We need a floor-standing welding positioner: a round table that tilts and turns heavy work so the welder always has the seam lying flat. The customers are fabrication shops that run these all day and pay for their own repairs, so bearings, seals and motors must be things they can get from an ordinary trade counter. Think 120 a year, priced in the middle of the market.

It has to carry 1,000 kg with the centre of mass 200 mm above the table face and 150 mm off centre. The table should be at least 1 m across, no higher than 1.2 m when level, and take their M18 T-slot bolts (DIN 787, heads 32 mm square and 12 mm thick). It must tilt from level to at least 15 degrees past upright, in under a minute, and turn without end at anything from 0.05 to 0.5 rpm. Work 1.5 m across must turn freely with the table upright. The load must stay put when the power goes, and the welder needs to drive it and stop it from beside the work, with a second stop on the machine. Welding return is 500 A, and their cable ends in a lug for one M12 bolt. Expect spatter, grinding grit and people standing on any flat top they can climb on.

A bay gives us 1.3 x 1.9 m of floor, M16 anchors, and 400 V three-phase with 1.7 kW to spare. Keep it under 1,100 kg so that their cranes can place it. We have a normal machine builder's shop with machining, gear cutting, sheet metal, fabrication and paint, and suppliers nearby for castings, forgings, heat treatment, plastics, rubber, extrusions and electronics.

# The design

**What one tonne asks of two axes**

Work 1.5 m across needs 750 mm below the table's centre when upright. A tilt axis 900 mm high leaves 150 mm to the floor. The table face lies 150 mm above that axis, so it stands at 1,050 mm when level.

- Tilt: the load's lever is √(350² + 150²) = 381 mm, so 9.81 kN gives 3.74 kN m. The table plate, about 220 kg at 136 mm, adds 0.3. I design for 4.1 kN m.
- Rotation, table upright: 9.81 kN × 0.15 m = 1.47 kN m.

**Choosing the layout**

| Choice | Taken | Rejected, and why |
|---|---|---|
| Carrying the tilting part | A box between two trunnions, 60 mm | One-sided arm: 15 kN at 420 mm is 6.3 kN m, or 300 MPa in a 60 mm journal |
| Tilt drive | Pinion on a toothed half wheel | Gearbox on the trunnion: it must give 4.1 kN m, not 0.67. Cylinder: over 120° its lever halves at both ends, and it brings oil hoses near spatter |
| Table bearing | Spindle in two taper rollers | Slewing ring: carries the load, but isn't a trade-counter part |
| Welding return | Slip ring under the spindle | Return through the frame: 500 A would cross the rollers |

**From motor to axis**

| | Tilt | Rotation |
|---|---|---|
| Torque needed | 4.1 kN m | 1.47 kN m |
| Open gears | 104:17, module 8 | 96:18, module 5 |
| Needed at the pinion | 670 N m | 276 N m |
| Double worm reducer | 600:1, 1,100 N m | 500:1, 550 N m |
| Needed at the motor, efficiency 0.4 | 2.8 N m | 1.4 N m |
| Inverter's torque limit | 4.6 N m | 2.7 N m |
| Axis rating | 4.8 kN m | 1.9 kN m |
| Full speed | 0.38 rpm | 0.52 rpm |

Both motors are 0.75 kW, IEC frame 80. The rotation motor has a separately driven fan, because at 0.05 rpm its own shaft would hardly move air. The tilt motor has a 7.5 N m brake; the load reaches it as 4,100 / 3,671 = 1.1 N m before losses. Rotation relies on its worm to hold.

The tilt tooth force is 4.1 / 0.416 = 9.9 kN. Over 40 mm of face at module 8 that is 31 MPa nominal, roughly 90 at the root. Half a wheel of teeth is enough for 120° of tilt, and leaves more than 25° at each end.

The tilt pinion runs between a pillow block and a flange bearing. Each sees under 10 kN, against a static rating of about 21. The reducer hangs on the same shaft and only a torque arm holds it, so it doesn't become a third bearing.

**Trunnions and spindle**

Work, box and table weigh about 1,550 kg. With the offset load and the tooth force, the far bush carries at most 9.4 + 9.9 = 19 kN. That is 6.0 MPa on the bronze, and 19 kN × 31 mm gives 28 MPa in the journal at its shoulder. The bushes are a stock flanged size, 60 × 75 × 60 mm, and the grease groove is in the journal, so that a new bush needs only a drilled hole. Each housing can slide 3 mm either way on a cross key to suit the welded box.

With the table upright, the spindle's bearings, whose middles lie 161 mm apart, see about 34 and 21 kN from the weight, and the rotation pinion can add 9 and 2. These are small loads for sizes 32018 and 32014. Twelve M12 screws pass through table and flange into the gear wheel.

The table is 1,150 × 28 mm. Its four slots are widened below, so the T-bolt heads lie flush and pass over the gear guard with 7 mm to spare.

**A frame that is open in front**

The side plates stay behind a sloping front edge, so table and work can swing past upright. Only two low legs reach forward. The load's centre comes at most 43 mm ahead of their feet: 0.42 kN m, against about 400 kg × 9.81 × 0.8 m = 3.1 kN m from the frame, tilt drive and cabinet. Ten M16 anchors come on top of that.

A deck covers the drive at the rear. A notch lets the rotation motor's tail rise through it at full tilt.

**500 A without using the bearings**

Two copper brushes press on the ring and carry about 0.8 A/mm². Two 50 mm² leads take the current to an insulated copper bar with an M12 bolt.

**Materials and processes at 120 a year**

Welded plate and tube need only jigs at this volume. The bearing tube is the one casting that we have made, since a core leaves its long bore open.

| Pieces | Material | Process | Asks of the shape |
|---|---|---|---|
| Legs, posts, struts, drive beam, rails | S235 | Saw, drill, tap; mill the legs' noses | Stock sections |
| Side plates, pads, rear wall | S235 | Laser; tap the rear wall | Flat outlines |
| Box plates | S355 | Laser, bore for the trunnions; mill the top's seats after welding | Stock left in the bores |
| Bearing pads | S355 | Saw; faced and keyed together on the welded frame | Both reachable from one side |
| Trunnion housings | S355 | Flame cut, mill | One outline |
| Trunnions, spindle | C45 | Turn; finish after welding | Spigots for location |
| Table | S355 | Flame cut, mill | Each face in one set-up |
| Sector | C45 | Flame cut, mill, harden | Roots that take an 8 mm cutter |
| Gear wheel | C45 | Flame cut, hob, harden, grind the bore | Open rim |
| Pinions, shafts | 42CrMo4 | Turn, cut teeth or keyseats, harden the teeth, grind | Shrink fit with key |
| Bearing tube | Cast iron | Sand cast, turn | Machining stock all over |
| Slip ring, brushes, bar | Copper | Turn, saw | Simple stock |
| Deck | S235, 5 mm | Punch, emboss | Raised treads |
| Cabinet and its roof | DC01, 1.5 mm | Laser, bend | Folded rims |

Motors, reducers, bearings, seals, switchgear and the pendant's parts are bought.

**Cables and control**

The rotation motor's cable hangs in an 18 mm conduit, in a free loop long enough for the whole tilt. The return leads pass through a step in the deck's notch. Two limit switches end the tilt, and a steel pin lands on the side plate 2° beyond level and 2° beyond 120°. The stud that trips the end switch fits any of four holes, which end the tilt at 90°, 100°, 110° or 120°. A stop button on the cabinet door and one on the pendant, which has 5 m of cable, both drop the main contactor.

**Building and repairing it**

1. Weld the frame and face its bearing pads.
2. Lower the tilt shaft with its bearings through the open top, then fit the gear motor.
3. Build the box on the bench, crane it onto the pads and set the backlash.
4. Fit deck, table and cabinet, then wire.

Trunnions and spindle have grease nipples. With the table and the gear guard off, windows in the gear wheel let a key reach the rotation reducer's inner screw. Changing a bush needs the box's weight on a crane; the new one's 4 mm grease hole is drilled through the nipple's thread.

**Check against the brief**

| Target | Verdict |
|---|---|
| 1,000 kg at 200 and 150 mm | Met: 4.8 kN m against 4.1; 1.9 against 1.47 |
| Table 1 m or more; face at most 1.2 m high | Met: 1,150 mm; 1,050 mm |
| 15° past upright, under a minute | Met: 30° past, in 52 s |
| Endless, 0.05 to 0.5 rpm | Top speed met; smooth running at 0.05 to be tested |
| 1.5 m work, upright | Met: 79 mm to the legs' rounded edges |
| Holds without power | Met for the tilt, which has brake and worm. Missed for the rotation: vibration can start a worm, so its motor must get a spring-applied brake too, and creep of the worm is to be tested. Still to be worked out are the brake's contactor and cores, and the motor's tail. The brake may lengthen it, and it must still swing clear of the deck and of the drive beam, now about 40 mm off. The model below doesn't have this brake, which holds up its release |
| Drive and stop beside the work, second stop | Met: pendant on 5 m of cable; second stop on the cabinet door |
| 500 A, M12 lug | Bolt met; heating to be tested |
| M18 T-bolts, M16 anchors | Met: 20 mm slots, recessed 34 × 12 mm for the 32 × 12 mm heads; 18 mm anchor holes |
| Carries a person | Deck to be tested: estimated 128 MPa and 1.7 mm of sag beside the motor's notch. A 4 mm plate would see 200 MPa and sag 3.3 mm, too near S235's 235 MPa, so it is 5 mm thick: 200 × (4/5)² = 128 MPa, for 3 kg more. The cabinet's 1.5 mm top has no ribs and isn't sized for a person, so it carries a sheet roof at 50° that nobody can stand on |
| 1.3 × 1.9 m | Met: 1.15 × 1.71 m at any tilt, without the pendant's loose cable |
| Under 1,100 kg | 900 kg budgeted, though the pieces may add up to 987; to be weighed |
| 400 V, 1.7 kW | Met: both drives at their limits give 0.67 + 0.40 kW at the shafts, which takes about 1.5 kW with losses, fans and control |
| Trade-counter bearings, seals and motors | Met for the bearings, the seals and the motors. Trunnion bushes that we turned ourselves would miss it, so the housings are bored for a stock flanged one. The copper brushes are ours |
| All-day running in spatter and grit | Not shown: the heating of motors and reducers over a shift is to be worked out, and the wear of bushes, brushes and open gears tested |
| Mid-market price | Not costed: pieces and bought parts must be priced at 120 a year before release |

Weak spots that are still open:
- The tilt sector is open and greased, so it collects grit. It needs a cover, or a wiper ahead of the pinion; the model has only a short guard over the teeth at its front end, which never reach the pinion.
- Deep work that clears the floor upright may touch it further on, or meet the legs first. That could crush a foot or shift the work in its clamps, so the end of the tilt can be set from upright on. The welder has to move the stud, though, and short of 120° no steel pin backs the switch. Each earlier end must get a steel stop of its own before release. The tilt runs only while its button is held.

design.py (build123d, millimetres) builds the pieces and their assembly, and ends with product, the parts list, where each made piece names the folder of its shop programs. Its other words: bodies: what moves as one, the first standing still; joins: how the copies of a body hold; joints: a tree, each at 0 in the pose drawn; stops: copies that meet at the end of a range; couples: gears, screws, belts and cables; followers: pushed along until they touch; springs: their two ends; cables: drawn only; order: each copy with the way it comes from, and how far; show: about six seconds of the product at work; carries: the load of its use; yearly: how many are made in a year; spec: the ratings, loads, sizes and flows of such a product; drives: what moves each axis; tools: tool points with their payload; tolerances: datums, sizes and fits that matter, by piece. Part 1 of 4:

FILE: design.py
"""Tilt-and-rotate welding positioner for 1000 kg.

The frame has x along the legs, to the rear. The tilt box has its origin on the tilt axis and z along the spindle.
"""

import math
from collections import namedtuple
from itertools import pairwise

from build123d import *


# Axes
PIVOT_Z = 900
TILT, TILT_END, OVERRUN = 32, 120, 2
SPIN = 45
LEAD_IN = 1  # chamfer on seats, spigots and shaft ends

# Metric screws, ISO 261 and ISO 273
PITCH = {3: 0.5, 4: 0.7, 5: 0.8, 6: 1, 8: 1.25, 10: 1.5, 12: 1.75, 14: 2, 16: 2}
CLEAR = {3: 3.4, 4: 4.5, 5: 5.5, 6: 6.6, 8: 9, 10: 11, 12: 13.5, 14: 15.5, 16: 17.5}
HEAD = {3: 5.5, 4: 7, 5: 8.5, 6: 10, 8: 13, 10: 16, 12: 18, 16: 24}
COUNTERBORE = {6: 11, 12: 20}
COUNTERSINK = 2.24  # ISO 10642 head, in diameters
HEXAGON = {4: (7, 2.8, 3.2), 6: (10, 4, 5.2), 8: (13, 5.3, 6.8), 10: (16, 6.4, 8.4), 12: (18, 7.5, 10.8), 14: (21, 8.8, 12.8), 16: (24, 10, 14.8)}  # flats, head, nut
WASHER = {8: (8.4, 16, 1.6), 10: (10.5, 20, 2), 12: (13, 24, 2.5), 14: (15, 28, 2.5), 16: (17, 30, 3)}
GLAND_PITCH, GLAND_THREAD, GLAND_L = 1.5, 12, 22  # EN 60423
KEYS = {19: (6, 6, 3.5, 2.8), 35: (10, 8, 5, 3.3), 42: (12, 8, 5, 3.3), 45: (14, 9, 5.5, 3.8)}  # DIN 6885: width, height, depth in shaft and hub
KEY_CORNER = 0.6

# Base
PAD_T, PAD_W, PAD_R, END_PAD_L, MIDDLE_PAD_L = 20, 165, 30, 145, 95
ANCHOR_D, ANCHOR_Y, ANCHOR_PITCH = 18, 137, 62  # for M16 anchors
LEG_W, LEG_H, LEG_WALL, LEG_R = 90, 140, 6, 12
LEG_Y, NOSE_X, REAR_X = 410, -338, 855
NOSE_H, NOSE_L, NOSE_R, CAP_T, CAP_PLAY, VENT_D = 78, 153, 5, 5, 0.1, 5
LEG_L, LEG_TOP, CROSS_L = REAR_X - NOSE_X, PAD_T + LEG_H, 2 * LEG_Y - LEG_W
NOSE_SLOPE = math.degrees(math.atan2(LEG_H - NOSE_H, NOSE_L))
CROSS_X = 265

# Side walls
SIDE_Y, SIDE_T, KNEE_X, KNEE_Z = 450, 15, 300, 455
INNER_Y = SIDE_Y - SIDE_T
POST_W, POST_D, POST_WALL, POST_R, POST_VENT_D, POST_VENT_Z = 40, 80, 4, 8, 8, 35
RAIL_W, RAIL_T, WALL_T = 40, 10, 8
RAIL_Y, WALL_X = INNER_Y - RAIL_W / 2, REAR_X - WALL_T
SEAT_ANGLE, SEAT_L, SEAT_W, SEAT_T, SEAT_DROP = 50, 160, 60, 30, 65  # the sloping pad, and its face from the tilt axis
EYE_D, EYE_HOLE, EYE_RISE = 76, 42, 18
FRONT_EYE_X, FRONT_EYE_T, FRONT_EYE_OUT, FRONT_EYE_FOOT = 191, 20, 76, 95
REAR_EYE_FOOT, FAR_EYE_Y = 43, 260


def polar(r, angle):
    return r * math.cos(math.radians(angle)), r * math.sin(math.radians(angle))


def ring_of(d, count, start=0):
    return [polar(d / 2, start + 360 * k / count) for k in range(count)]


def turned_by(point, angle):
    return polar(math.hypot(*point), math.degrees(math.atan2(point[1], point[0])) + angle)


def under_seat(along):
    x, z = turned_by((along, -SEAT_DROP - SEAT_T), SEAT_ANGLE)
    return x, PIVOT_Z + z


CHIN = under_seat(-SEAT_L / 2)
BROW_X = (SEAT_DROP + SEAT_T) / math.sin(math.radians(SEAT_ANGLE))
STRUT_L = math.dist(CHIN, (KNEE_X, KNEE_Z))
STRUT_LEAN = math.degrees(math.atan2(KNEE_X - CHIN[0], CHIN[1] - KNEE_Z))  # from upright

# Deck
DECK_T, DECK_X, DECK_Y, DECK_EDGE = 5, 320, 433, 2
MOTOR_NOTCH = (575, -285, -100)  # its rear end and its sides
LEAD_NOTCH = (375, -105, 0)  # a step in the motor's notch passes the welding return's leads at full tilt
SECTOR_NOTCH = (450, 318, 395)  # a finger's 25 from the teeth
EYE_NOTCH = (812, FAR_EYE_Y - 12, FAR_EYE_Y + 12)
TREAD_L, TREAD_W, TREAD_H, TREAD_PITCH = 18, 5, 1.2, 30
DECK_SCREW_X, DECK_SCREW_Y = (345, 586, WALL_X - RAIL_W / 2), 140
DECK_SCREWS = [(x, s * RAIL_Y) for s in (-1, 1) for x in DECK_SCREW_X] + [(DECK_SCREW_X[-1], s * DECK_SCREW_Y) for s in (-1, 1)]
DECK_RIB_T, DECK_RIB_H, DECK_RIB_X, DECK_RIB_Y = 5, 40, (400, 800), (-80, 110, 300)  # they bear a person, and start behind the leads' sweep
DECK_BEAM_X, DECK_BEAM_L, DECK_BEAM_H, DECK_BEAM_PLAY = 600, 780, 60, 0.4

# Trunnions
JOURNAL_D, JOURNAL_PLAY = 60, 0.2
BUSH_D, BUSH_TIGHT, BUSH_L, BUSH_FLANGE_D, BUSH_FLANGE_T = 75, 0.07, 60, 83, 7.5  # ISO 4379 F; its bore is drawn as pressed in
END_PLAY, GROOVE_W, GROOVE_DEPTH = 0.5, 5, 1
HOUSING_D, HOUSING_NECK, HOUSING_FOOT, HOUSING_BOLT_X, HOUSING_BOLT_IN = 96, 84, 20, 64, 19
CROSS_KEY_W, CROSS_KEY_H, CROSS_KEY_TIGHT, CROSS_KEY_PLAY, CROSS_KEY_ROOM = 14, 9, 0.03, 0.06, 0.3  # DIN 6885 B, tight in the pad
HOUSING_SHIFT = 3  # each housing slides this far either way on its key, to suit the welded box
NIPPLE_ANGLE = 110
COLLAR_D, TRUNNION_SPIGOT_D, SPIGOT_PLAY = 104, 70, 0.06
TRUNNION_CAP_D, TRUNNION_CAP_T, TRUNNION_CAP_PCD, TRUNNION_CAP_ANGLE, CAP_PILOT_D, CAP_PILOT_L = 84, 6, 42, 28, 20, 3

# Tilt box
BOX_Y, BOX_T, BOX_X, BOX_TOP, BOX_BOTTOM, BOX_R = 350, 16, 297, 88, -165, 15
BOX_CHAMFER_X, BOX_CHAMFER_Z = 265, -82
BOX_INNER = BOX_Y - BOX_T
TOP_Z, TOP_T, TOP_FRONT, TOP_REAR = 10, 20, -270, 285
WEB_T, FRONT_WEB_X, RIB_X, REAR_WEB_Z = 12, -250, 100, -105
FLOOR_Z, FLOOR_T, FLOOR_Y, FLOOR_R = -160, 15, -60, 85
STUDS = [(207, -18), (-190, -61)]
EARLY_ENDS = (90, 100, 110)  # for deep work, the second stud moves to the hole that ends the tilt here
STUD_D, STUD_L, STUD_SINK = 22, 38, 18
SPOT_D, SPOT_DEPTH, FLOOR_HOLE = 224, 1, 140  # the bearing tube is located by the top plate alone

# Gears, 20 degree involutes
Gear = namedtuple("Gear", "module teeth face backlash nose")  # nose, in modules, rounds the basic rack's tip
SECTOR, TILT_PINION = Gear(8, 104, 40, 0.6, 0.51), Gear(8, 17, 44, 0.1, 0.47)  # too coarse to hob: their round roots take an 8 mm end mill
WHEEL, TURN_PINION = Gear(5, 96, 40, 0.2, 0.2), Gear(5, 18, 46, 0.2, 0.2)
SECTOR_Y, SECTOR_WEB, SECTOR_RIM_R, SECTOR_INNER_R, SECTOR_DOWEL_D = 384, 34, 370, 150, 16
SECTOR_SCREWS = [(s * x, z) for s in (-1, 1) for x, z in ((222, -45), (222, -115), (150, -115))]
SECTOR_DOWELS = [(s * 175, -62) for s in (-1, 1)]
GUARD_T, GUARD_X, GUARD_TAB, GUARD_BEND, GUARD_FLAT, GUARD_R, GUARD_ARC = 3, -433, 77, 3, 4, 340, 26
GUARD_SCREWS = (-368, -390)

# Tilt stops: a pin in an ear at each end of the sector lands on the far side plate's edge
STOP_R, STOP_D, STOP_L, STOP_SEAT_D, STOP_TIGHT, EAR_R = 300, 56, 64, 50, 0.05, 45

# Table
TABLE_D, TABLE_T, FACE_Z, TABLE_HOLE, TABLE_PCD = 1150, 28, 150, 50, 190
SLOT_W, SLOT_FROM, SLOT_TO = 20, 143, 527  # for M18 clamp bolts, put in from below near the rim
SLOT_HEAD_W, SLOT_HEAD_DEPTH = 34, 12  # the 32 x 32 x 12 heads of DIN 787 bolts lie flush below and pass over the gear guard
RING_PITCH, RING_DEPTH, EYE_BOLT_PCD = 95, 0.8, 400
RINGS = [k * RING_PITCH for k in (2, 3, 4, 5)]
TABLE_SCREWS, TABLE_SINK = ring_of(TABLE_PCD, 12), 13
TABLE_PILOT_D, TABLE_PILOT_L, WHEEL_DOWEL_D = 100, 10, 12
WHEEL_SCREWS, WHEEL_DOWELS = ring_of(TABLE_PCD, 2, 45), ring_of(TABLE_PCD, 2, 135)

# Spindle
Bearing = namedtuple("Bearing", "bore outside width cup")
UPPER, LOWER = Bearing(90, 140, 32, 24), Bearing(70, 110, 25, 19)  # ISO 355: 32018 and 32014
UPPER_SEAT_D, UPPER_CUP_D, LOWER_CUP_D = UPPER.bore + 0.025, UPPER.outside - 0.035, LOWER.outside - 0.03  # m5 and N7; the lower cone slides for preload
Seal = namedtuple("Seal", "bore outside width")
UPPER_SEAL, LOWER_SEAL = Seal(110, 140, 12), Seal(60, 80, 8)  # DIN 3760
FLANGE_D, FLANGE_T, FLANGE_BORE, WHEEL_BORE, WAIST_D, SPINDLE_BORE = 220, 22, 120, 130, 80, 25
FLANGE_Z = FACE_Z - TABLE_T - FLANGE_T
WHEEL_Z = FLANGE_Z - WHEEL.face
WHEEL_WINDOW_D, WHEEL_WINDOW_PCD = 80, 350  # a key reaches the reducer's inner screw through them
UPPER_Z, LOWER_Z, THREAD_END_Z, TAIL_Z = 40, -150, -165, -188  # the cones' backs, the thread's end, the spindle's end
LOCK_T, LOCKNUT_D, LOCKNUT_T, LOCKNUT_PITCH, TAB_W, TAB_DEPTH = 1.5, 92, 12, 2, 8, 4  # DIN 981 KM14, DIN 5406 MB14
TUBE_TOP, TUBE_END, TUBE_D, TUBE_LOW_D, TUBE_BORE, TUBE_STEP_Z, TUBE_TAPER_L = 56, -165, 168, 136, 98, -8, 25
TUBE_FLANGE_D, TUBE_FLANGE_T, CUP_SHOULDER = 220, 17, 7
TUBE_SCREWS = ring_of(196, 8, 22.5)
TUBE_NIPPLE_Z, TUBE_NIPPLE_ANGLE = -70, 200
COVER_T, COVER_PILOT_L, COVER_ROOM, COVER_SCREWS = 15, 5, 2, ring_of(123, 4, 45)

# Welding return, 500 A
SLIP_D, SLIP_T, SLIP_PILOT_L, SLIP_SCREWS = 104, 10, 3, ring_of(43, 4, 45)
BRUSH_Z = TAIL_Z - SLIP_T
BRUSH_X, BRUSH_D, BRUSH_L, STEM_D, STEM_END, STEM_TAP, BRUSH_PLAY = 40, 22, 34, 14, 76, 16, 0.2
GUIDE_Z, GUIDE_W, GUIDE_DEPTH, BRUSH_LIFT, BRUSH_WEAR = -20, 5.3, 3.5, 5, 6  # the slot for the guide screw
HOLDER_L, HOLDER_W, HOLDER_H, HOLDER_GAP, HOLDER_FLOOR, HOLDER_SCREW_X = 200, 48, 62, 5, 11, 85
HOLDER_Z = BRUSH_Z - HOLDER_GAP
SPACER_D, SPACER_WALL = 16, 3
SPRING_D, SPRING_WIRE, SPRING_COILS, SPRING_FREE = 19, 1.8, 4, 34
SPRING_L = HOLDER_GAP + HOLDER_H - HOLDER_FLOOR - BRUSH_L
LUG_T, LUG_Z, LUG_REACH, LUG_BARREL, LEAD_D = 4, BRUSH_Z - STEM_END, 48, 17, 12

# Return terminal
BRACKET_Z, BRACKET_W, BRACKET_T, BRACKET_END = -102, 50, 12, -350
INSULATOR_X, INSULATOR_D, INSULATOR_H, INSULATOR_TAP = (-292, -332), 32, 35, 13
BAR_W, BAR_T, BAR_FROM, BAR_TO, CLAMP_X = 40, 8, -412, -275, -392
BAR_Z = BRACKET_Z - INSULATOR_H - BAR_T

# Motors, IEC 60072 frame 80 B5
MOTOR_FLANGE_D, MOTOR_FLANGE_T, MOTOR_SPIGOT_D, MOTOR_SPIGOT_L, MOTOR_PCD = 200, 12, 130, 3.5, 165
MOTOR_SHAFT_D, MOTOR_SHAFT_L = 19, 40
MOTOR_BOLTS = ring_of(MOTOR_PCD, 4, 45)
MOTOR_D, FIN_D, FIN_T, FINS_FROM, FINS_TO, COWL_D, MOTOR_L = 140, 166, 3, -35, -192, 170, 310
TERMINAL_W, TERMINAL_OUT, TURN_TERMINAL_Z, TILT_TERMINAL_Z = 88, 132, -78, -139
FAN_BOX_Z, FAN_BOX_W, FAN_BOX_L, FAN_BOX_SEAT, FAN_BOX_FOOT, FAN_BOX_OUT = -264, 66, 84, 87, 96, 130
RATING_PLATE_Z, RATING_PLATE_W, RATING_PLATE_L = -158, 64, 56

# Double worm reducers
Stage = namedtuple("Stage", "centres length wheel_side worm_side width worm_d hub_d")
FIRST = Stage(50, 120, 60, 84, 86, 24, 30)
TURN_STAGE, TILT_STAGE = Stage(90, 200, 100, 135, 130, 38, 50), Stage(110, 250, 127, 167, 144, 46, 60)
FIRST_RATIO, TURN_RATIO, TILT_RATIO = 10, 50, 60
BELL_L, BELL_T, HUB_PROUD, RUNNING = 83, 14, 6, 0.1
TURN_BORE, TILT_BORE, PILLOW_BORE = 35, 42, 45
END_PLATE_D, END_PLATE_T, SHAFT_SHORT, SHAFT_PLAY, SHAFT_TAP = 56, 7, 2, 0.02, 24
PINION_TIGHT, PINION_HUB_D, PINION_HUB_L, PINION_HUB_R = 0.06, 72, 30, 0.8  # both pinions are shrunk on, H6/u6, and keyed

# Rotation drive, on the tilt box
MOTOR_X, MOTOR_Y, MOTOR_Z = -82, -190, -180
TURN_CENTRES = WHEEL.module * (WHEEL.teeth + TURN_PINION.teeth) / 2
TURN_Y = MOTOR_Y + FIRST.centres - TURN_STAGE.centres
TURN_X, TURN_Z = math.sqrt(TURN_CENTRES**2 - TURN_Y**2), MOTOR_Z + BELL_L
SKIRT_R, SKIRT_PINION_R, SKIRT_T, SKIRT_H, LID_HOLE = 254, 98, 2, 75, FLANGE_D + 4  # the guard round both gears
SKIRT_FOOT_IN, SKIRT_FOOT_OUT, SKIRT_FOOT_W, SKIRT_FOOT_T, SKIRT_SCREW_OUT = 4, 32, 30, 8, 20  # grit drains under it
PORT_D, PORT_Z = 20.5, 42  # for greasing the teeth
TURN_FLANGE_W = 170  # square, to clear the box's fillet welds
TURN_SPAN, TURN_FLANGE = TURN_X - MOTOR_X, TOP_Z - TURN_Z
TURN_HUB = (-TURN_STAGE.width / 2 - HUB_PROUD, TURN_FLANGE + HUB_PROUD)
TURN_PINION_Z = WHEEL_Z + (WHEEL.face + TURN_PINION.face) / 2  # its upper face

# Tilt drive. The pinion runs between a pillow block and a flange bearing; both align themselves, and shift on their
# bolts to set the backlash. The reducer hangs on the shaft, and only a torque arm holds it.
TILT_CENTRES = SECTOR.module * (SECTOR.teeth + TILT_PINION.teeth) / 2
DRIVE_Y, DRIVE_Z, TILT_SPAN = 140, 672, 210
DRIVE_X = math.sqrt(TILT_CENTRES**2 - (PIVOT_Z - DRIVE_Z) ** 2)
TILT_HUB = (-TILT_STAGE.width / 2 - HUB_PROUD, TILT_STAGE.width / 2 + HUB_PROUD)
TILT_PINION_Y = SECTOR_Y + (TILT_PINION.face - SECTOR.face) / 2
PILLOW_Y, PILLOW_H, PILLOW_L, PILLOW_W, PILLOW_FOOT, PILLOW_BOLTS, PILLOW_SLOT = 265, 54, 190, 54, 21, 146, (22, 17)  # UCP209
SQUARE_W, SQUARE_T, SQUARE_OUT, SQUARE_BOLTS, SQUARE_HOLE, SQUARE_WALL_HOLE = 137, 16, 22, 105, 16, 18  # UCF209
INSERT_W, INSERT_BACK, INSERT_D, INSERT_BOSS_D, INSERT_BOSS_W = 49, 19, 57, 108, 32  # UC209
SQUARE_Y = INNER_Y - SQUARE_OUT
RECESS_D, RECESS_DEPTH = INSERT_D + 3, TILT_PINION_Y - SQUARE_Y + INSERT_W - INSERT_BACK  # the flange bearing's ring abuts the pinion
BEAM_X, BEAM_TOP = KNEE_X + POST_D, 490  # of the legs' tube, lying flat behind the posts
BEAM_FLAT = (BEAM_TOP - LEG_W + LEG_R, BEAM_TOP - LEG_R)  # its front face
PEDESTAL_L, PEDESTAL_W, PEDESTAL_H = 200, 50, DRIVE_Z - PILLOW_H - BEAM_TOP
JACK_T, JACK_DROP, JACK_RISE, JACK_Z, JACK_BOLT_L = 20, 40, 30, 11, 45  # once the backlash is set, its bolt backs the pillow block
ARM_L, ARM_ANGLE, ARM_T, ARM_RING_D, ARM_EYE_D, ARM_BUSH_L, ARM_TAP = 250, 225, 8, 190, 60, 30, 15
ARM_EYE = polar(ARM_L, ARM_ANGLE)
ARM_LUG_Y, ARM_LUG_T, ARM_LUG_SLOT = 224, 12, 26
CONDUIT_AT, CONDUIT_D, GLAND_PLATE_L, GLAND_PLATE_W, GLAND_PLATE_T, GLAND_PLATE_Z = (350, -350), 18, 55, 50, 8, 462

# Guard round the tilt pinion, from its axis
HOOD_R, HOOD_T, HOOD_TOP, HOOD_FRONT, HOOD_NEAR, HOOD_FAR = 82, 2, -20, -112, 339, 393
STAND_T, STAND_FRONT, STAND_REAR, STAND_R, STAND_FOOT, HUB_ROOM = 5, -42, 100, 60, 36, 4.5
STAND_SCREWS, NIP_W, NIP_T = [(x, 26) for x in (35, 72)], 70, 8
HOOD_OUT, HOOD_W, STAND_H = HOOD_R + HOOD_T, HOOD_FAR - HOOD_NEAR, DRIVE_Z - BEAM_TOP

# Roller lever limit switches, EN 50047 form A, from the lever's shaft
SWITCH_W, SWITCH_T, SWITCH_Y, SWITCH_HEAD, SWITCH_END, SWITCH_LEAD_X, SWITCH_HOLES, SWITCH_HOLE_X = 31, 30, -413, 11, -69, -87, 20, -20
LEVER_L, LEVER_SWING, ROLLER_D, ROLLER_Z, ROLLER_T = 26, 72, 18, 37, 7
SWITCH_OUT, LEVER_REST, LEVER_TRIP = 34, -15, 20  # outside the stud's path; the lever from the radius, at rest and at the end of travel
ANGLE_T, ANGLE_L, ANGLE_BACK, ANGLE_TOE, ANGLE_SLOT = 4, 44, -34, 8, 12
ANGLE_H = INNER_Y + SWITCH_Y

# Cabinet: origin in the middle of its back, x across, y up, z toward the door
CABINET_W, CABINET_H, CABINET_D, CABINET_Z, SHEET_T, LIP = 450, 520, 206, 625, 1.5, 20
DOOR_D, DOOR_GAP = 20, 2
DOOR_Z = CABINET_D + DOOR_GAP + DOOR_D
RIM_H, GASKET_W, GASKET_T = 16.5, 12, 6  # the rim round the opening presses 2 into the door's gasket, and keeps the shut door on its pins
FAN_AT, FAN_SIZE, FAN_T, FAN_HOLES, FAN_OPENING, GRILLE_T = (-147, 110), 120, 38, 105, 114, 9  # its place: y, z
MAT_T, AIR_HOLE_D, AIR_HOLES = 6, 36, [(0, 0), *ring_of(78, 6)]  # the wall backs each filter mat
OUTLET_AT = (160, 110)
ROOF_BACK, ROOF_D, ROOF_W, ROOF_FOOT, ROOF_SLOPE = 5, 196, 410, 15, 50  # too steep to stand on
ROOF_H = ROOF_D * math.tan(math.radians(ROOF_SLOPE))
# Inside the cabinet and on its door
STANDOFFS, STANDOFF_L = [(s * 166, y) for s in (-1, 1) for y in (-165, 215)], 20
PLATE_W, PLATE_FROM, PLATE_TO, PLATE_T = 356, -185, 235, 4
PLATE_Z = SHEET_T + STANDOFF_L + PLATE_T
WALL_GLANDS, WALL_GLAND_Y = [(-150, 12), (-115, 12), (-60, 20), (20, 20)], -220  # x and thread
FLOOR_HOLES, FLOOR_HOLE_Z, FLOOR_HOLE_D = (10, 70, 140), 130, 20.5  # pedal, pendant, supply
HINGE_Y, HINGE_D, HINGE_L, HINGE_PIN_L = 170, 12, 30, 25
HINGE_AT = (CABINET_W / 2 + HINGE_D / 2 + 0.5, CABINET_D + DOOR_GAP / 2)
LOCK_X, CONTROL_D, CONTROL_HOLE = -180, 22, 22.5  # IEC 60947-5-1
CONTROLS = {"Lamp": (-40, 180), "Start button": (40, 180), "Stop button": (120, 180), "Pedal selector": (-120, 180), "Isolator": (100, -130)}
DOOR_EARTH, PLATE_EARTH, FRAME_EARTH = (170, -60), (168, -104), (170, -215)
DIN_L, DIN_W, DIN_H, DIN_Y, DIN_SCREW_X = 320, 35, 7.5, (160, -140), 150  # EN 60715
Device = namedtuple("Device", "x width height depth poles")
BREAKER, MAIN_CONTACTOR = Device(112, 54, 82, 70, 3), Device(55, 45, 77, 86, 4)
BRAKE_CONTACTOR = MAIN_CONTACTOR._replace(x=3)
TRANSFORMER, SUPPLY, TERMINALS = Device(-68, 84, 90, 105, 4), Device(-130, 22, 90, 100, 2), Device(0, 240, 45, 42, 40)
# The strip's ways from the left: 0-3 limit switches, 4-6 spare, 7-9 rotation motor, 10 earth, 11-12 fans, 13 earth, 14-16 pedal, 17-19 tilt motor,
# 20 earth, 21-22 brake, 23-25 speed knob, 26-34 pendant, 35-37 supply, 38-39 earth
WAYS = {"rotation": 9, "rotation earth": 10, "fans": 11, "pedal": 16, "tilt": 19, "brake": 22, "knob": 25, "pendant": 26, "supply": 37, "earth": 39}
INVERTERS, INVERTER_SIZE, INVERTER_SCREW_Y = {"rotation": (-140, 5), "tilt": (-62, 5)}, (72, 128, 130), 70
CARD_AT, CARD_W, CARD_H, CARD_T, CARD_RISE = (74, 5), 160, 100, 1.6, 10
CARD_HOLES = [(s * (CARD_W / 2 - 5), t * (CARD_H / 2 - 5)) for s in (-1, 1) for t in (-1, 1)]
CARD_PLUG_IN = 10  # from the edge to the pins
CARD_PLUGS = {"supply": (-56, 1), "inverters": (-20, 1), "coil": (16, 1), "limits": (-49, -1), "pendant": (-3, -1), "door": (46, -1)}  # x, and the upper or lower edge

# Hand pendant on 5 m of cable; magnets on its back park it on the far side plate. Origin in the middle of its back
PENDANT_AT, PENDANT_W, PENDANT_H, PENDANT_D, PENDANT_WALL, PENDANT_GLAND_Z = (560, 680), 80, 300, 70, 3, 22
PENDANT_CONTROLS = {name: (0, 54 * (2 - k)) for k, name in enumerate(("Stop button", "Up button", "Down button", "Selector", "Speed knob"))}
MAGNET_D, MAGNET_T, MAGNETS = 43, 6, [(0, s * 81) for s in (-1, 1)]


# Features

def rod(d, z0, z1, mode=Mode.ADD):
    with Locations((0, 0, (z0 + z1) / 2)):
        Cylinder(d / 2, abs(z1 - z0), mode=mode)


def hole(d, z0, z1):
    rod(d, z0, z1, Mode.SUBTRACT)


def block(x0, x1, y0, y1, z0, z1, mode=Mode.ADD):
    with Locations(((x0 + x1) / 2, (y0 + y1) / 2, (z0 + z1) / 2)):
        Box(abs(x1 - x0), abs(y1 - y0), abs(z1 - z0), mode=mode)


def tap_drill(d):
    return round(d - PITCH[d] + 0.01, 1)


def drilled_for(d, depth):
    return depth + 3 * PITCH[d]


def blind_tap(d, depth):
    """A blind thread from z = 0 down, with its drilling."""
    hole(d, 0, -depth)
    hole(tap_drill(d), 0, -drilled_for(d, depth))


def countersunk(d, depth):
    hole(CLEAR[d], 0, -depth)
    Cone(0, COUNTERSINK * d / 2, COUNTERSINK * d / 2, align=(Align.CENTER, Align.CENTER, Align.MAX), mode=Mode.SUBTRACT)


def facing(origin, z_dir, x_dir=None):
    return Plane(origin=origin, z_dir=z_dir, x_dir=x_dir).location


def corners(w, h):
    return [(s * w / 2, t * h / 2) for s in (-1, 1) for t in (-1, 1)]


def rounded(*points):
    """A polygon; a third number rounds that corner."""
    with BuildSketch() as sketch:
        Polygon(*[p[:2] for p in points], align=None)
        for x, y, r in (p for p in points if len(p) == 3):
            fillet(sketch.vertices().sort_by_distance((x, y, 0))[0], r)
    face = sketch.face()
    return face if face.normal_at().Z > 0 else -face


def bent(points, t):
    """The section of a sheet that lies to the left of a face through the points, with an inner radius of t."""
    ways = [(Vector(b) - Vector(a)).normalized() for a, b in zip(points, points[1:])]
    lefts = [Vector(-w.Y, w.X) for w in ways]
    mitres = [lefts[0], *((a + b) / (1 + a.dot(b)) for a, b in zip(lefts, lefts[1:])), lefts[-1]]
    other = [tuple(Vector(p) + m * t)[:2] for p, m in zip(points, mitres)]
    radii = [2 * t if a.cross(b).Z > 0 else t for a, b in zip(ways, ways[1:])]
    return rounded(points[0], *((*p, r) for p, r in zip(points[1:], radii)), points[-1],
                   other[-1], *((*p, 3 * t - r) for p, r in zip(other[-2:0:-1], radii[::-1])), other[0])


def chamfered(profile):
    """Points (diameter, z) as (radius, z); a third number chamfers that corner."""
    points, out = [Vector(p[0] / 2, p[1]) for p in profile], []
    for k, (p, given) in enumerate(zip(points, profile)):
        near = (points[k - 1], points[(k + 1) % len(points)])
        out += [p + (q - p).normalized() * given[2] for q in near] if len(given) == 3 else [p]
    return [(p.X, p.Y) for p in out]


def half_section(profile):
    return Plane.XZ * rounded(*chamfered(profile))


def hexagon(flats, z):
    with BuildSketch(Plane.XY.offset(z)) as sketch:
        RegularPolygon(flats / 2, 6, major_radius=False)
    return sketch.sketch


def box_section(w, h, wall, r):
    with BuildSketch() as sketch:
        RectangleRounded(w, h, r)
        RectangleRounded(w - 2 * wall, h - 2 * wall, r - wall, mode=Mode.SUBTRACT)
    return sketch.sketch


def tip_d(gear):
    return gear.module * (gear.teeth + 2)


def gap_side(gear):
    """One side of a tooth gap as (radius, degrees): the root curve that a round-tipped rack generates, and the involute."""
    pitch, pressure, nose = gear.module * gear.teeth / 2, math.radians(20), gear.nose * gear.module
    base, tip = pitch * math.cos(pressure), tip_d(gear) / 2
    depth, half_gap = 1.25 * gear.module - nose, (math.pi * gear.module / 2 + gear.backlash) / 2
    land = half_gap - depth * math.tan(pressure) - nose / math.cos(pressure)

    def flank(r):
        a = math.acos(base / r)
        return r, math.degrees(half_gap / pitch - math.tan(pressure) + pressure + math.tan(a) - a)

    def root(angle):
        roll = depth / math.tan(math.radians(angle))
        x, y = pitch - depth - polar(nose, angle)[1], roll + polar(nose, angle)[0]
        return math.hypot(x, y), math.degrees(math.atan2(y, x) + (land - roll) / pitch)

    start = max(base + 0.1, root(20)[0])
    involute = [flank(start + (tip - start) * (k / 6) ** 1.5) for k in range(7)]
    return [*(root(angle) for angle in (90, 72, 56, 43, 33, 26)), involute[0]], involute


def toothed(gear):
    """The outline of a spur gear, with a gap on +x."""
    (root, involute), step = gap_side(gear), 360 / gear.teeth
    (root_r, floor), (tip_r, mouth) = root[0], involute[-1]
    with BuildSketch() as sketch:
        with BuildLine():
            for gap in (k * step for k in range(gear.teeth)):
                for way in (-1, 1):
                    Spline(*[polar(r, gap + way * a) for r, a in root])
                    Spline(*[polar(r, gap + way * a) for r, a in involute])
                ThreePointArc(*[polar(root_r, gap + way * floor) for way in (-1, 0, 1)])
                ThreePointArc(*[polar(tip_r, gap + a) for a in (mouth, step / 2, step - mouth)])
        make_face()
    return sketch.sketch


def meshed(wheel, pinion, wheel_turn, toward):
    """The turn at which a pinion, lying that way from its wheel, has a tooth in the wheel's gap."""
    return toward + 180 + ((toward - wheel_turn) * wheel.teeth + 180) / pinion.teeth


def hub_keyway(d, z0, z1):
    w, _, _, depth = KEYS[d]
    x = d / 2 + depth
    extrude(Pos(Z=z0) * rounded((0, -w / 2), (x, -w / 2, KEY_CORNER), (x, w / 2, KEY_CORNER), (0, w / 2)), z1 - z0, mode=Mode.SUBTRACT)


def key_shape(d, length, z, width=None):
    """A round-ended key's outline on the floor of its seat, in a shaft of diameter d along z."""
    with BuildSketch(Plane.YZ.offset(d / 2 - KEYS[d][2])) as sketch:
        with Locations((0, z)):
            SlotOverall(length, width or KEYS[d][0], rotation=90)
    return sketch.sketch


# Frame

def make_leg():
    with BuildPart() as leg:
        extrude(Plane.YZ * Pos(0, LEG_H / 2) * box_section(LEG_W, LEG_H, LEG_WALL, LEG_R), LEG_L)
        extrude(Plane.XZ * rounded((0, NOSE_H), (NOSE_L, LEG_H), (0, LEG_H)), LEG_W, both=True, mode=Mode.SUBTRACT)
        with BuildSketch(Plane((0, 0, NOSE_H), x_dir=(0, 1, 0), z_dir=(NOSE_L, 0, LEG_H - NOSE_H))):  # the slope's edges are rounded
            Rectangle(LEG_W + 2 * NOSE_R, NOSE_R, align=(Align.CENTER, Align.MAX))
            RectangleRounded(LEG_W, 4 * NOSE_R, NOSE_R, align=(Align.CENTER, Align.MAX), mode=Mode.SUBTRACT)
        extrude(amount=2 * NOSE_L, both=True, mode=Mode.SUBTRACT)
    return leg.part


CAP_W, CAP_FOOT, CAP_CORNER = LEG_W - 2 * (LEG_WALL + CAP_PLAY), LEG_WALL + CAP_PLAY, LEG_R - LEG_WALL
CAP_SLOPE_L = (LEG_H - CAP_FOOT - NOSE_H) / math.sin(math.radians(NOSE_SLOPE))


def make_nose_cap():
    run, rise = polar(CAP_SLOPE_L, NOSE_SLOPE)
    top = (run, NOSE_H + rise)
    ends = [(facing((0, 0, CAP_FOOT), (1, 0, 0), (0, 0, 1)), CAP_CORNER),
            (facing((top[0], 0, top[1]), (rise, 0, -run), (-run, 0, -rise)), 3 * CAP_CORNER)]
    with BuildPart() as cap:
        extrude(Plane.XZ * bent([top, (0, NOSE_H), (0, CAP_FOOT)], CAP_T), CAP_W / 2, both=True)
        for end, length in ends:  # the corners clear the tube's inner radii
            for s in (-1, 1):
                corner = rounded((0, s * CAP_W / 2), (length, s * CAP_W / 2), (0, s * (CAP_W / 2 - CAP_CORNER)))
                extrude(end * corner, 2 * CAP_T, both=True, mode=Mode.SUBTRACT)
    return cap.part


def make_end_cap():
    with BuildPart() as cap:
        with BuildSketch():
            RectangleRounded(CAP_W, LEG_H - 2 * CAP_FOOT, CAP_CORNER)
            Circle(VENT_D / 2, mode=Mode.SUBTRACT)
        extrude(amount=CAP_T)
    return cap.part


def make_cross_member():
    with BuildPart() as member:
        extrude(box_section(LEG_W, LEG_H, LEG_WALL, LEG_R), CROSS_L / 2, both=True)
        with Locations(facing((0, -LEG_H / 2, 0), (0, -1, 0))):
            hole(VENT_D, 0, -LEG_WALL)
    return member.part


def anchor_pad(length, anchors):
    with BuildPart() as pad:
        extrude(rounded((-length / 2, 0), (length / 2, 0), (length / 2, PAD_W, PAD_R), (-length / 2, PAD_W, PAD_R)), PAD_T)
        with Locations(*[(x, ANCHOR_Y) for x in anchors]):
            hole(ANCHOR_D, 0, PAD_T)
    return pad.part


END_ANCHORS, MIDDLE_ANCHORS = (-ANCHOR_PITCH / 2, ANCHOR_PITCH / 2), (0,)


def make_end_pad():
    return anchor_pad(END_PAD_L, END_ANCHORS)


def make_middle_pad():
    return anchor_pad(MIDDLE_PAD_L, MIDDLE_ANCHORS)


def make_side_plate():
    with BuildPart() as plate:
        extrude(rounded((KNEE_X, LEG_TOP), (REAR_X, LEG_TOP), (REAR_X, PIVOT_Z), (BROW_X, PIVOT_Z), CHIN, (KNEE_X, KNEE_Z)), SIDE_T)
    return plate.part


SQUARE_HOLES = [(DRIVE_X + x, DRIVE_Z + z) for x, z in corners(SQUARE_BOLTS, SQUARE_BOLTS)]


def make_far_side_plate():
    with BuildPart() as plate:
        add(make_side_plate())
        with Locations(*SQUARE_HOLES):
            hole(SQUARE_WALL_HOLE, 0, SIDE_T)
    return plate.part


def mitred_tube(length, start, end):
    """A post along z whose front face, at x = 0, has this length; its ends rise toward +x by the angles given."""
    rise = [POST_D * math.tan(math.radians(a)) for a in (start, end)]
    with BuildPart() as tube:
        extrude(Pos(POST_D / 2, 0, -POST_D) * box_section(POST_D, POST_W, POST_WALL, POST_R), length + 2 * POST_D)
        extrude(Plane.XZ * rounded((0, 0), (POST_D, rise[0]), (POST_D, length + rise[1]), (0, length)), POST_W, both=True, mode=Mode.INTERSECT)
    return tube.part


POST = (KNEE_Z - LEG_TOP, 0, STRUT_LEAN / 2)
STRUT = (STRUT_L, -STRUT_LEAN / 2, SEAT_ANGLE - STRUT_LEAN)


def make_post():
    with BuildPart() as post:
        add(mitred_tube(*POST))
        with Locations(facing((POST_D / 2, 0, POST_VENT_Z), (0, 1, 0))):
            hole(POST_VENT_D, -POST_W, POST_W)
    return post.part


def make_strut():
    return mitred_tube(*STRUT)


RAIL_TOE = RAIL_T / math.tan(math.radians(SEAT_ANGLE))
REAR_RAIL_L = 2 * (INNER_Y - RAIL_W)


def make_top_rail():
    with BuildPart() as rail:
        extrude(Plane.XZ * rounded((BROW_X, 0), (WALL_X, 0), (WALL_X, -RAIL_T), (BROW_X - RAIL_TOE, -RAIL_T)), RAIL_W / 2, both=True)
        with Locations(*[(x, 0) for x in DECK_SCREW_X]):
            hole(6, 0, -RAIL_T)
    return rail.part


def make_rear_rail():
    with BuildPart() as rail:
        block(-RAIL_W / 2, RAIL_W / 2, -REAR_RAIL_L / 2, REAR_RAIL_L / 2, -RAIL_T, 0)
        with Locations((0, -DECK_SCREW_Y), (0, DECK_SCREW_Y)):
            hole(6, 0, -RAIL_T)
    return rail.part


def make_rear_wall():
    with BuildPart() as wall:
        block(-INNER_Y, INNER_Y, LEG_TOP - CABINET_Z, PIVOT_Z - CABINET_Z, 0, WALL_T)
        with Locations(*STANDOFFS, FRAME_EARTH):
            hole(8, 0, WALL_T)
        for x, thread in WALL_GLANDS:
            with Locations((x, WALL_GLAND_Y)):
                hole(thread, 0, WALL_T)
    return wall.part


SEAT_BOLTS = [(s * HOUSING_BOLT_X, HOUSING_BOLT_IN) for s in (-1, 1)]
SEAT_TAP = 20


def make_bearing_pad():
    with BuildPart() as pad:
        block(-SEAT_L / 2, SEAT_L / 2, 0, SEAT_W, -SEAT_T, 0)
        with Locations(*SEAT_BOLTS):
            blind_tap(16, SEAT_TAP)
        with Locations((0, SEAT_W / 2)):
            Box(CROSS_KEY_W - CROSS_KEY_TIGHT, SEAT_W, CROSS_KEY_H, mode=Mode.SUBTRACT)
    return pad.part


def make_front_eye():
    with BuildPart() as eye:
        with BuildSketch():
            with Locations((FRONT_EYE_OUT, EYE_RISE)):
                Circle(EYE_D / 2)
            Polygon((0, -FRONT_EYE_FOOT), tangent((0, -FRONT_EYE_FOOT), (FRONT_EYE_OUT, EYE_RISE), -1),
                    tangent((0, 0), (FRONT_EYE_OUT, EYE_RISE), 1), (0, 0), align=None)
            with Locations((FRONT_EYE_OUT, EYE_RISE)):
                Circle(EYE_HOLE / 2, mode=Mode.SUBTRACT)
        extrude(amount=FRONT_EYE_T)
    return eye.part


def tangent(point, centre, way):
    """Where a line from the point touches a lifting eye's rim."""
    reach = Vector(centre) - Vector(point)
    x, y = polar(math.sqrt(reach.length**2 - (EYE_D / 2) ** 2), math.degrees(math.atan2(reach.Y, reach.X) + way * math.asin(EYE_D / 2 / reach.length)))
    return point[0] + x, point[1] + y


def make_rear_eye():
    """An open ring that straddles the frame's corner, which is its origin."""
    with BuildPart() as eye:
        with BuildSketch():
            with Locations((0, EYE_RISE)):
                Circle(EYE_D / 2)
            Polygon((0, -REAR_EYE_FOOT), tangent((0, -REAR_EYE_FOOT), (0, EYE_RISE), -1), (0, 0), align=None)
            with Locations((0, EYE_RISE)):
                Circle(EYE_HOLE / 2, mode=Mode.SUBTRACT)
            Rectangle(EYE_D, EYE_D, align=Align.MAX, mode=Mode.SUBTRACT)
        extrude(amount=SIDE_T)
    return eye.part


HOOD_SCREWS = [(DRIVE_X + x, HOOD_NEAR - y) for x, y in STAND_SCREWS]


def make_drive_beam():
    with BuildPart() as beam:
        extrude(Plane.XZ * Pos(BEAM_X + LEG_H / 2, -LEG_W / 2) * box_section(LEG_H, LEG_W, LEG_WALL, LEG_R), INNER_Y, both=True)
        with Locations(*HOOD_SCREWS):
            hole(6, 0, -LEG_WALL)
    return beam.part


def make_arm_lug():
    x, z = DRIVE_X + ARM_EYE[0], DRIVE_Z + ARM_EYE[1]
    low, high = ((BEAM_X, level) for level in BEAM_FLAT)
    with BuildPart() as lug:
        with BuildSketch():
            Polygon(low, high, tangent(high, (x, z), -1), tangent(low, (x, z), 1), align=None)
            with Locations((x, z)):
                Circle(EYE_D / 2)
                SlotOverall(ARM_LUG_SLOT, CLEAR[16], rotation=ARM_ANGLE, mode=Mode.SUBTRACT)
        extrude(amount=ARM_LUG_T)
    return lug.part


def make_gland_plate():
    with BuildPart() as plate:
        block(BEAM_X - GLAND_PLATE_L, BEAM_X, -GLAND_PLATE_W / 2, GLAND_PLATE_W / 2, 0, GLAND_PLATE_T)
        with Locations((CONDUIT_AT[0], 0)):
            hole(25, 0, GLAND_PLATE_T)
    return plate.part


PEDESTAL_BOLTS, PEDESTAL_TAP = [(s * PILLOW_BOLTS / 2, 0) for s in (-1, 1)], 26


def make_pedestal():
    with BuildPart() as pedestal:
        block(-PEDESTAL_L / 2, PEDESTAL_L / 2, -PEDESTAL_W / 2, PEDESTAL_W / 2, -PEDESTAL_H, 0)
        with Locations(*PEDESTAL_BOLTS):
            blind_tap(14, PEDESTAL_TAP)
    return pedestal.part


def make_jack_block():
    with BuildPart() as jack:
        block(-PEDESTAL_W / 2, PEDESTAL_W / 2, -JACK_DROP, JACK_RISE, 0, JACK_T)
        with Locations((0, JACK_Z)):
            hole(12, 0, JACK_T)
    return jack.part


def make_nip_plate():
    with BuildPart() as plate:
        block(BEAM_X - NIP_W, BEAM_X, BEAM_FLAT[0], DRIVE_Z + HOOD_OUT, 0, NIP_T)
    return plate.part


def hood_outline(r):
    with BuildSketch() as outline:
        with BuildLine():
            Polyline((0, r), (HOOD_FRONT, r), (HOOD_FRONT, -r), (0, -r))
            ThreePointArc((0, -r), (r, 0), (0, r))
        make_face()
    return outline.sketch


def make_hood():
    with BuildPart() as hood:
        extrude(hood_outline(HOOD_OUT), HOOD_W, dir=(0, 0, 1))
        extrude(hood_outline(HOOD_R), HOOD_W, dir=(0, 0, 1), mode=Mode.SUBTRACT)
        block(HOOD_FRONT, HOOD_TOP, 0, HOOD_OUT, 0, HOOD_W, Mode.SUBTRACT)
    return hood.part


def make_hood_cheek():
    with BuildPart() as cheek:
        with BuildSketch():
            add(hood_outline(HOOD_OUT))
            SlotCenterPoint((HOOD_FRONT, 0), (0, 0), INSERT_D + 2 * HUB_ROOM, mode=Mode.SUBTRACT)
        extrude(amount=HOOD_T)
    return cheek.part


def stand_outline(bottom):
    """Its notch slides over the pinion's hub from the rear."""
    with BuildSketch() as outline:
        add(rounded((STAND_FRONT, bottom), (STAND_REAR, bottom), (STAND_REAR, HOOD_OUT, STAND_R), (STAND_FRONT, HOOD_OUT)))
        SlotCenterPoint((STAND_FRONT, 0), (0, 0), PINION_HUB_D + 2 * HUB_ROOM, mode=Mode.SUBTRACT)
    return outline.sketch


def make_hood_stand():
    section = bent([(-STAND_H, STAND_FOOT), (-STAND_H, 0), (HOOD_OUT, 0)], STAND_T)
    with BuildPart() as stand:
        extrude(Plane.YZ.offset(STAND_FRONT) * section, STAND_REAR - STAND_FRONT, dir=(1, 0, 0))
        extrude(stand_outline(-STAND_H), STAND_FOOT, dir=(0, 0, 1), mode=Mode.INTERSECT)
        with Locations(*[facing((x, -STAND_H, z), (0, 1, 0)) for x, z in STAND_SCREWS]):
            hole(CLEAR[6], 0, STAND_T)
    return stand.part


def make_switch_bracket():
    with BuildPart() as bracket:
        extrude(Plane.XZ * bent([(ANGLE_TOE, 0), (ANGLE_BACK, 0), (ANGLE_BACK, -ANGLE_H)], ANGLE_T), ANGLE_L / 2, both=True)
        with BuildSketch():
            with GridLocations(0, SWITCH_HOLES, 1, 2):
                SlotOverall(ANGLE_SLOT, CLEAR[4], rotation=90)
        extrude(amount=-ANGLE_T, mode=Mode.SUBTRACT)
    return bracket.part


DECK_REAR = REAR_X - DECK_EDGE
DECK_NOTCHES = [(DECK_X, *MOTOR_NOTCH), (DECK_X, *LEAD_NOTCH), (DECK_X, *SECTOR_NOTCH), (EYE_NOTCH[0], DECK_REAR, *EYE_NOTCH[1:])]


def treads():
    """Place and angle of each raised tread; they keep clear of notches and screws."""
    margin = TREAD_L / 2 + 2 * DECK_T + 2
    columns, rows = int((DECK_REAR - DECK_X) // TREAD_PITCH), int(2 * DECK_Y // TREAD_PITCH)
    grid = [((DECK_X + DECK_REAR) / 2 + (i - (columns - 1) / 2) * TREAD_PITCH, (j - (rows - 1) / 2) * TREAD_PITCH, 45 if (i + j) % 2 else 135)
            for i in range(columns) for j in range(rows)]
    return [(x, y, a) for x, y, a in grid
            if not any(x0 - margin < x < x1 + margin and y0 - margin < y < y1 + margin for x0, x1, y0, y1 in DECK_NOTCHES)
            and all(math.dist((x, y), screw) > margin + CLEAR[6] for screw in DECK_SCREWS)]


def make_deck():
    with BuildPart() as tread:
        with BuildSketch():
            Rectangle(TREAD_L + 2 * TREAD_H, TREAD_W + 2 * TREAD_H)
        extrude(amount=TREAD_H, taper=45)
    places = [Location((x, y, 0), a) for x, y, a in treads()]
    with BuildPart() as deck:
        block(DECK_X, DECK_REAR, -DECK_Y, DECK_Y, 0, DECK_T)
        for notch in DECK_NOTCHES:
            block(*notch, 0, DECK_T, Mode.SUBTRACT)
        with Locations(*DECK_SCREWS):
            hole(CLEAR[6], 0, DECK_T)
        with Locations(*[Pos(Z=DECK_T) * place for place in places]):
            add(tread.part, clean=False)
        with Locations(*places):
            add(tread.part, clean=False, mode=Mode.SUBTRACT)
    return deck.part


def make_deck_rib():
    with BuildPart() as rib:
        block(*DECK_RIB_X, -DECK_RIB_T / 2, DECK_RIB_T / 2, -DECK_RIB_H, 0)
    return rib.part


def make_deck_beam():
    with BuildPart() as beam:
        with BuildSketch():
            Rectangle(DECK_BEAM_L, DECK_BEAM_H, align=(Align.CENTER, Align.MAX))
            with Locations(*[(y, 0) for y in DECK_RIB_Y]):
                Rectangle(DECK_RIB_T + DECK_BEAM_PLAY, 2 * DECK_RIB_H, mode=Mode.SUBTRACT)
        extrude(amount=DECK_RIB_T)
    return beam.part


# Tilt joint

HOUSING_LEDGE = HOUSING_FOOT - SEAT_DROP


def housing_outline(stock=0):
    with BuildSketch() as outline:
        Circle(HOUSING_D / 2)
        add(rounded((-SEAT_L / 2, -SEAT_DROP - stock), (SEAT_L / 2, -SEAT_DROP - stock), (SEAT_L / 2, HOUSING_LEDGE), (HOUSING_NECK / 2, HOUSING_LEDGE),
                    (HOUSING_NECK / 2, 0), (-HOUSING_NECK / 2, 0), (-HOUSING_NECK / 2, HOUSING_LEDGE), (-SEAT_L / 2, HOUSING_LEDGE)))
    return outline.sketch


NIPPLE_SEAT = facing((*polar(HOUSING_D / 2, NIPPLE_ANGLE), SEAT_W / 2), (*polar(1, NIPPLE_ANGLE), 0))


def make_trunnion_housing():
    with BuildPart() as housing:
        extrude(housing_outline(), SEAT_W)
        hole(BUSH_D, 0, SEAT_W)
        chamfer(housing.edges().filter_by(GeomType.CIRCLE).group_by(Axis.Z)[-1].sort_by(SortBy.RADIUS)[0], LEAD_IN)
        with BuildSketch(Plane.XZ.offset(SEAT_DROP)):
            with Locations(*SEAT_BOLTS):
                SlotCenterToCenter(2 * HOUSING_SHIFT, CLEAR[16], rotation=90)
        extrude(amount=-HOUSING_FOOT, mode=Mode.SUBTRACT)
        with Locations((0, -SEAT_DROP, SEAT_W / 2)):
            Box(CROSS_KEY_W + CROSS_KEY_PLAY, CROSS_KEY_H + 2 * CROSS_KEY_ROOM, SEAT_W, mode=Mode.SUBTRACT)
        with Locations(NIPPLE_SEAT):
            hole(6, 0, -HOUSING_D / 4)
    return housing.part


BUSH_END = SEAT_W + BUSH_FLANGE_T
BUSH_START = BUSH_END - BUSH_L
BUSH = [(JOURNAL_D, BUSH_START, LEAD_IN / 2), (BUSH_D + BUSH_TIGHT, BUSH_START, LEAD_IN), (BUSH_D + BUSH_TIGHT, SEAT_W), (BUSH_FLANGE_D, SEAT_W),
        (BUSH_FLANGE_D, BUSH_END), (JOURNAL_D, BUSH_END, LEAD_IN)]
GREASE_D = 4

def make_bush():
    with BuildPart() as bush:
        revolve(half_section(BUSH))
        with Locations(NIPPLE_SEAT):
            hole(GREASE_D, 0, -HOUSING_D / 4)
    return bush.part


TRUNNION_L = SIDE_Y - BOX_Y + END_PLAY
COLLAR_L, TRUNNION_TAP = SIDE_Y - BOX_Y - BUSH_END - END_PLAY, 14
GROOVE_Z = SIDE_Y - BOX_Y - SEAT_W / 2  # under the grease nipple
GROOVE = [(JOURNAL_D - JOURNAL_PLAY - 2 * depth, GROOVE_Z + s * GROOVE_W / 2) for s, depth in ((-1, 0), (-1, GROOVE_DEPTH), (1, GROOVE_DEPTH), (1, 0))]
TRUNNION = [(0, 1 - BOX_T), (TRUNNION_SPIGOT_D - SPIGOT_PLAY, 1 - BOX_T, LEAD_IN), (TRUNNION_SPIGOT_D - SPIGOT_PLAY, 0), (COLLAR_D, 0),
            (COLLAR_D, COLLAR_L, LEAD_IN), (JOURNAL_D - JOURNAL_PLAY, COLLAR_L), *GROOVE, (JOURNAL_D - JOURNAL_PLAY, TRUNNION_L, LEAD_IN), (0, TRUNNION_L)]
TRUNNION_CAP_SCREWS = ring_of(TRUNNION_CAP_PCD, 3, TRUNNION_CAP_ANGLE)


def make_trunnion():
    with BuildPart() as trunnion:
        revolve(half_section(TRUNNION))
        hole(CAP_PILOT_D, TRUNNION_L, TRUNNION_L - CAP_PILOT_L - 1)
        with Locations(*[(x, y, TRUNNION_L) for x, y in TRUNNION_CAP_SCREWS]):
            blind_tap(5, TRUNNION_TAP)
    return trunnion.part


TRUNNION_CAP = [(0, -CAP_PILOT_L), (CAP_PILOT_D - 0.2, -CAP_PILOT_L, LEAD_IN / 2), (CAP_PILOT_D - 0.2, 0), (TRUNNION_CAP_D, 0),
                (TRUNNION_CAP_D, TRUNNION_CAP_T, LEAD_IN / 2), (0, TRUNNION_CAP_T)]


def make_trunnion_cap():
    with BuildPart() as cap:
        revolve(half_section(TRUNNION_CAP))
        with Locations(*[(x, y, TRUNNION_CAP_T) for x, y in TRUNNION_CAP_SCREWS]):
            countersunk(5, TRUNNION_CAP_T)
    return cap.part


def box_side_outline():
    return rounded((-BOX_X, BOX_TOP, BOX_R), (-BOX_X, BOX_CHAMFER_Z, 4 * BOX_R), (-BOX_CHAMFER_X, BOX_BOTTOM),
                   (BOX_CHAMFER_X, BOX_BOTTOM), (BOX_X, BOX_CHAMFER_Z, 4 * BOX_R), (BOX_X, BOX_TOP, BOX_R))


def make_near_box_side():
    with BuildPart() as side:
        extrude(box_side_outline(), BOX_T)
        hole(TRUNNION_SPIGOT_D, 0, BOX_T)
        with Locations(*STUDS, *[turned_by(STUDS[1], TILT_END - end) for end in EARLY_ENDS]):
            hole(6, 0, BOX_T)
    return side.part


def make_far_box_side():
    with BuildPart() as side:
        extrude(box_side_outline(), BOX_T)
        hole(TRUNNION_SPIGOT_D, 0, BOX_T)
        with Locations(*SECTOR_SCREWS):
            hole(16, 0, BOX_T)
        with Locations(*SECTOR_DOWELS):
            hole(SECTOR_DOWEL_D, 0, BOX_T)
    return side.part


REDUCER_SCREWS = [(TURN_X + x, TURN_Y + y) for x, y in MOTOR_BOLTS]
SKIRT_ANGLE = math.degrees(math.acos((SKIRT_R - SKIRT_PINION_R) / TURN_CENTRES))  # where the gear guard's straights leave its arcs
SKIRT_STRAIGHT, SKIRT_HEADING = TURN_CENTRES * math.sin(math.radians(SKIRT_ANGLE)), math.degrees(math.atan2(TURN_Y, TURN_X))
SKIRT_FEET = [*(Rot(Z=a) * Pos(SKIRT_R, 0) for a in (45, 135, 225)), Rot(Z=SKIRT_HEADING - SKIRT_ANGLE) * Pos(SKIRT_R, SKIRT_STRAIGHT / 2)]
SKIRT_SCREWS = [tuple((foot * Pos(X=SKIRT_SCREW_OUT)).position)[:2] for foot in SKIRT_FEET]


def make_box_top():
    with BuildPart() as top:
        block(TOP_FRONT, TOP_REAR, -BOX_INNER, BOX_INNER, 0, TOP_T)
        hole(TUBE_D, 0, TOP_T)
        hole(SPOT_D, TOP_T - SPOT_DEPTH, TOP_T)
        chamfer(top.edges().filter_by(GeomType.CIRCLE).group_by(SortBy.RADIUS)[0].sort_by(Axis.Z)[-1], LEAD_IN)
        for places, d in (([(TURN_X, TURN_Y)], MOTOR_SPIGOT_D), (TUBE_SCREWS, 10), (REDUCER_SCREWS, CLEAR[10]), (SKIRT_SCREWS, 6)):
            with Locations(*places):
                hole(d, 0, TOP_T)
        chamfer(top.edges().filter_by(GeomType.CIRCLE).group_by(Axis.Z)[-1].sort_by(SortBy.RADIUS)[-2], LEAD_IN)
    return top.part


def web(y0, z0):
    with BuildPart() as plate:
        block(y0, BOX_INNER, z0, TOP_Z, 0, WEB_T)
    return plate.part


def make_front_web():
    return web(-BOX_INNER, FLOOR_Z)


def make_rear_web():
    return web(-BOX_INNER, REAR_WEB_Z)


def make_box_rib():
    return web(FLOOR_Y, FLOOR_Z)


HOLDER_SCREWS = [(s * HOLDER_SCREW_X, 0) for s in (-1, 1)]


def box_floor_outline():
    with BuildSketch() as outline:
        add(rounded((FRONT_WEB_X, FLOOR_Y), (RIB_X, FLOOR_Y), (RIB_X, BOX_INNER), (FRONT_WEB_X, BOX_INNER)))
        Circle(FLOOR_R)
    return outline.sketch


def make_box_floor():
    with BuildPart() as floor:
        extrude(box_floor_outline(), FLOOR_T)
        hole(FLOOR_HOLE, 0, FLOOR_T)
        with Locations(*HOLDER_SCREWS):
            hole(8, 0, FLOOR_T)
    return floor.part


def make_terminal_bracket():
    with BuildPart() as bracket:
        block(BRACKET_END, FRONT_WEB_X - WEB_T, -BRACKET_W / 2, BRACKET_W / 2, 0, BRACKET_T)
        with Locations(*[(x, 0) for x in INSULATOR_X]):
            hole(CLEAR[10], 0, BRACKET_T)
    return bracket.part


STUD = [(CLEAR[6], 0), (STUD_D, 0, LEAD_IN / 2), (STUD_D, STUD_L, LEAD_IN),
        (COUNTERBORE[6], STUD_L), (COUNTERBORE[6], STUD_L - STUD_SINK), (CLEAR[6], STUD_L - STUD_SINK)]


def make_stud():
    with BuildPart() as stud:
        revolve(half_section(STUD))
    return stud.part


GUARD_SCREW_Z, GUARD_TAP = SECTOR_WEB / 2, 14


def stop_place(on_edge, outward, sense, tilt):
    """A pin's place on the sector. It comes in that sense, and at that tilt lands on the edge that faces outward."""
    off_axis = Vector(on_edge[0], on_edge[1] - PIVOT_Z).dot(Vector(polar(1, outward))) + STOP_D / 2
    return polar(STOP_R, outward + sense * math.degrees(math.acos(off_axis / STOP_R)) - tilt)


STOP_PINS = [stop_place((BROW_X, PIVOT_Z), 90, -1, -OVERRUN), stop_place(CHIN, 180 + STRUT_LEAN, 1, TILT_END + OVERRUN)]
STOP_PIN = [(0, -STOP_L), (STOP_D, -STOP_L, LEAD_IN), (STOP_D, 0), (STOP_SEAT_D + STOP_TIGHT, 0), (STOP_SEAT_D + STOP_TIGHT, SECTOR_WEB - 1, LEAD_IN), (0, SECTOR_WEB - 1)]
STOP_SCREWS, STOP_SCREW_L = [facing((x, z + EAR_R, SECTOR_WEB / 2), (0, 1, 0)) for x, z in STOP_PINS], EAR_R - STOP_SEAT_D // 2


def make_stop_pin():
    with BuildPart() as pin:
        revolve(half_section(STOP_PIN))
    return pin.part


def sector_ears():
    with BuildSketch() as ears:
        for x, z in STOP_PINS:
            SlotCenterPoint((x, 0), (x, z), 2 * EAR_R)
    return ears.sketch


def make_sector():
    with BuildPart() as sector:
        extrude(toothed(SECTOR), SECTOR.face)
        split(bisect_by=Plane.XZ)
        extrude(sector_ears(), SECTOR_WEB, dir=(0, 0, 1))
        hole(2 * SECTOR_INNER_R, 0, SECTOR.face)
        hole(2 * SECTOR_RIM_R, SECTOR_WEB, SECTOR.face)
        with Locations(*[facing((x, y, 0), (0, 0, -1)) for x, y in SECTOR_SCREWS]):
            countersunk(16, SECTOR_WEB)
        with Locations(*SECTOR_DOWELS):
            hole(SECTOR_DOWEL_D, 0, SECTOR_WEB)
        with Locations(*STOP_PINS):
            hole(STOP_SEAT_D, 0, SECTOR_WEB)
            Cone(STOP_SEAT_D / 2 + LEAD_IN, STOP_SEAT_D / 2, LEAD_IN, align=(Align.CENTER, Align.CENTER, Align.MIN), mode=Mode.SUBTRACT)
        with Locations(*STOP_SCREWS):
            hole(8, 0, -EAR_R)
        with Locations(*[facing((x, 0, GUARD_SCREW_Z), (0, 1, 0)) for x in GUARD_SCREWS]):
            blind_tap(6, GUARD_TAP)
    return sector.part
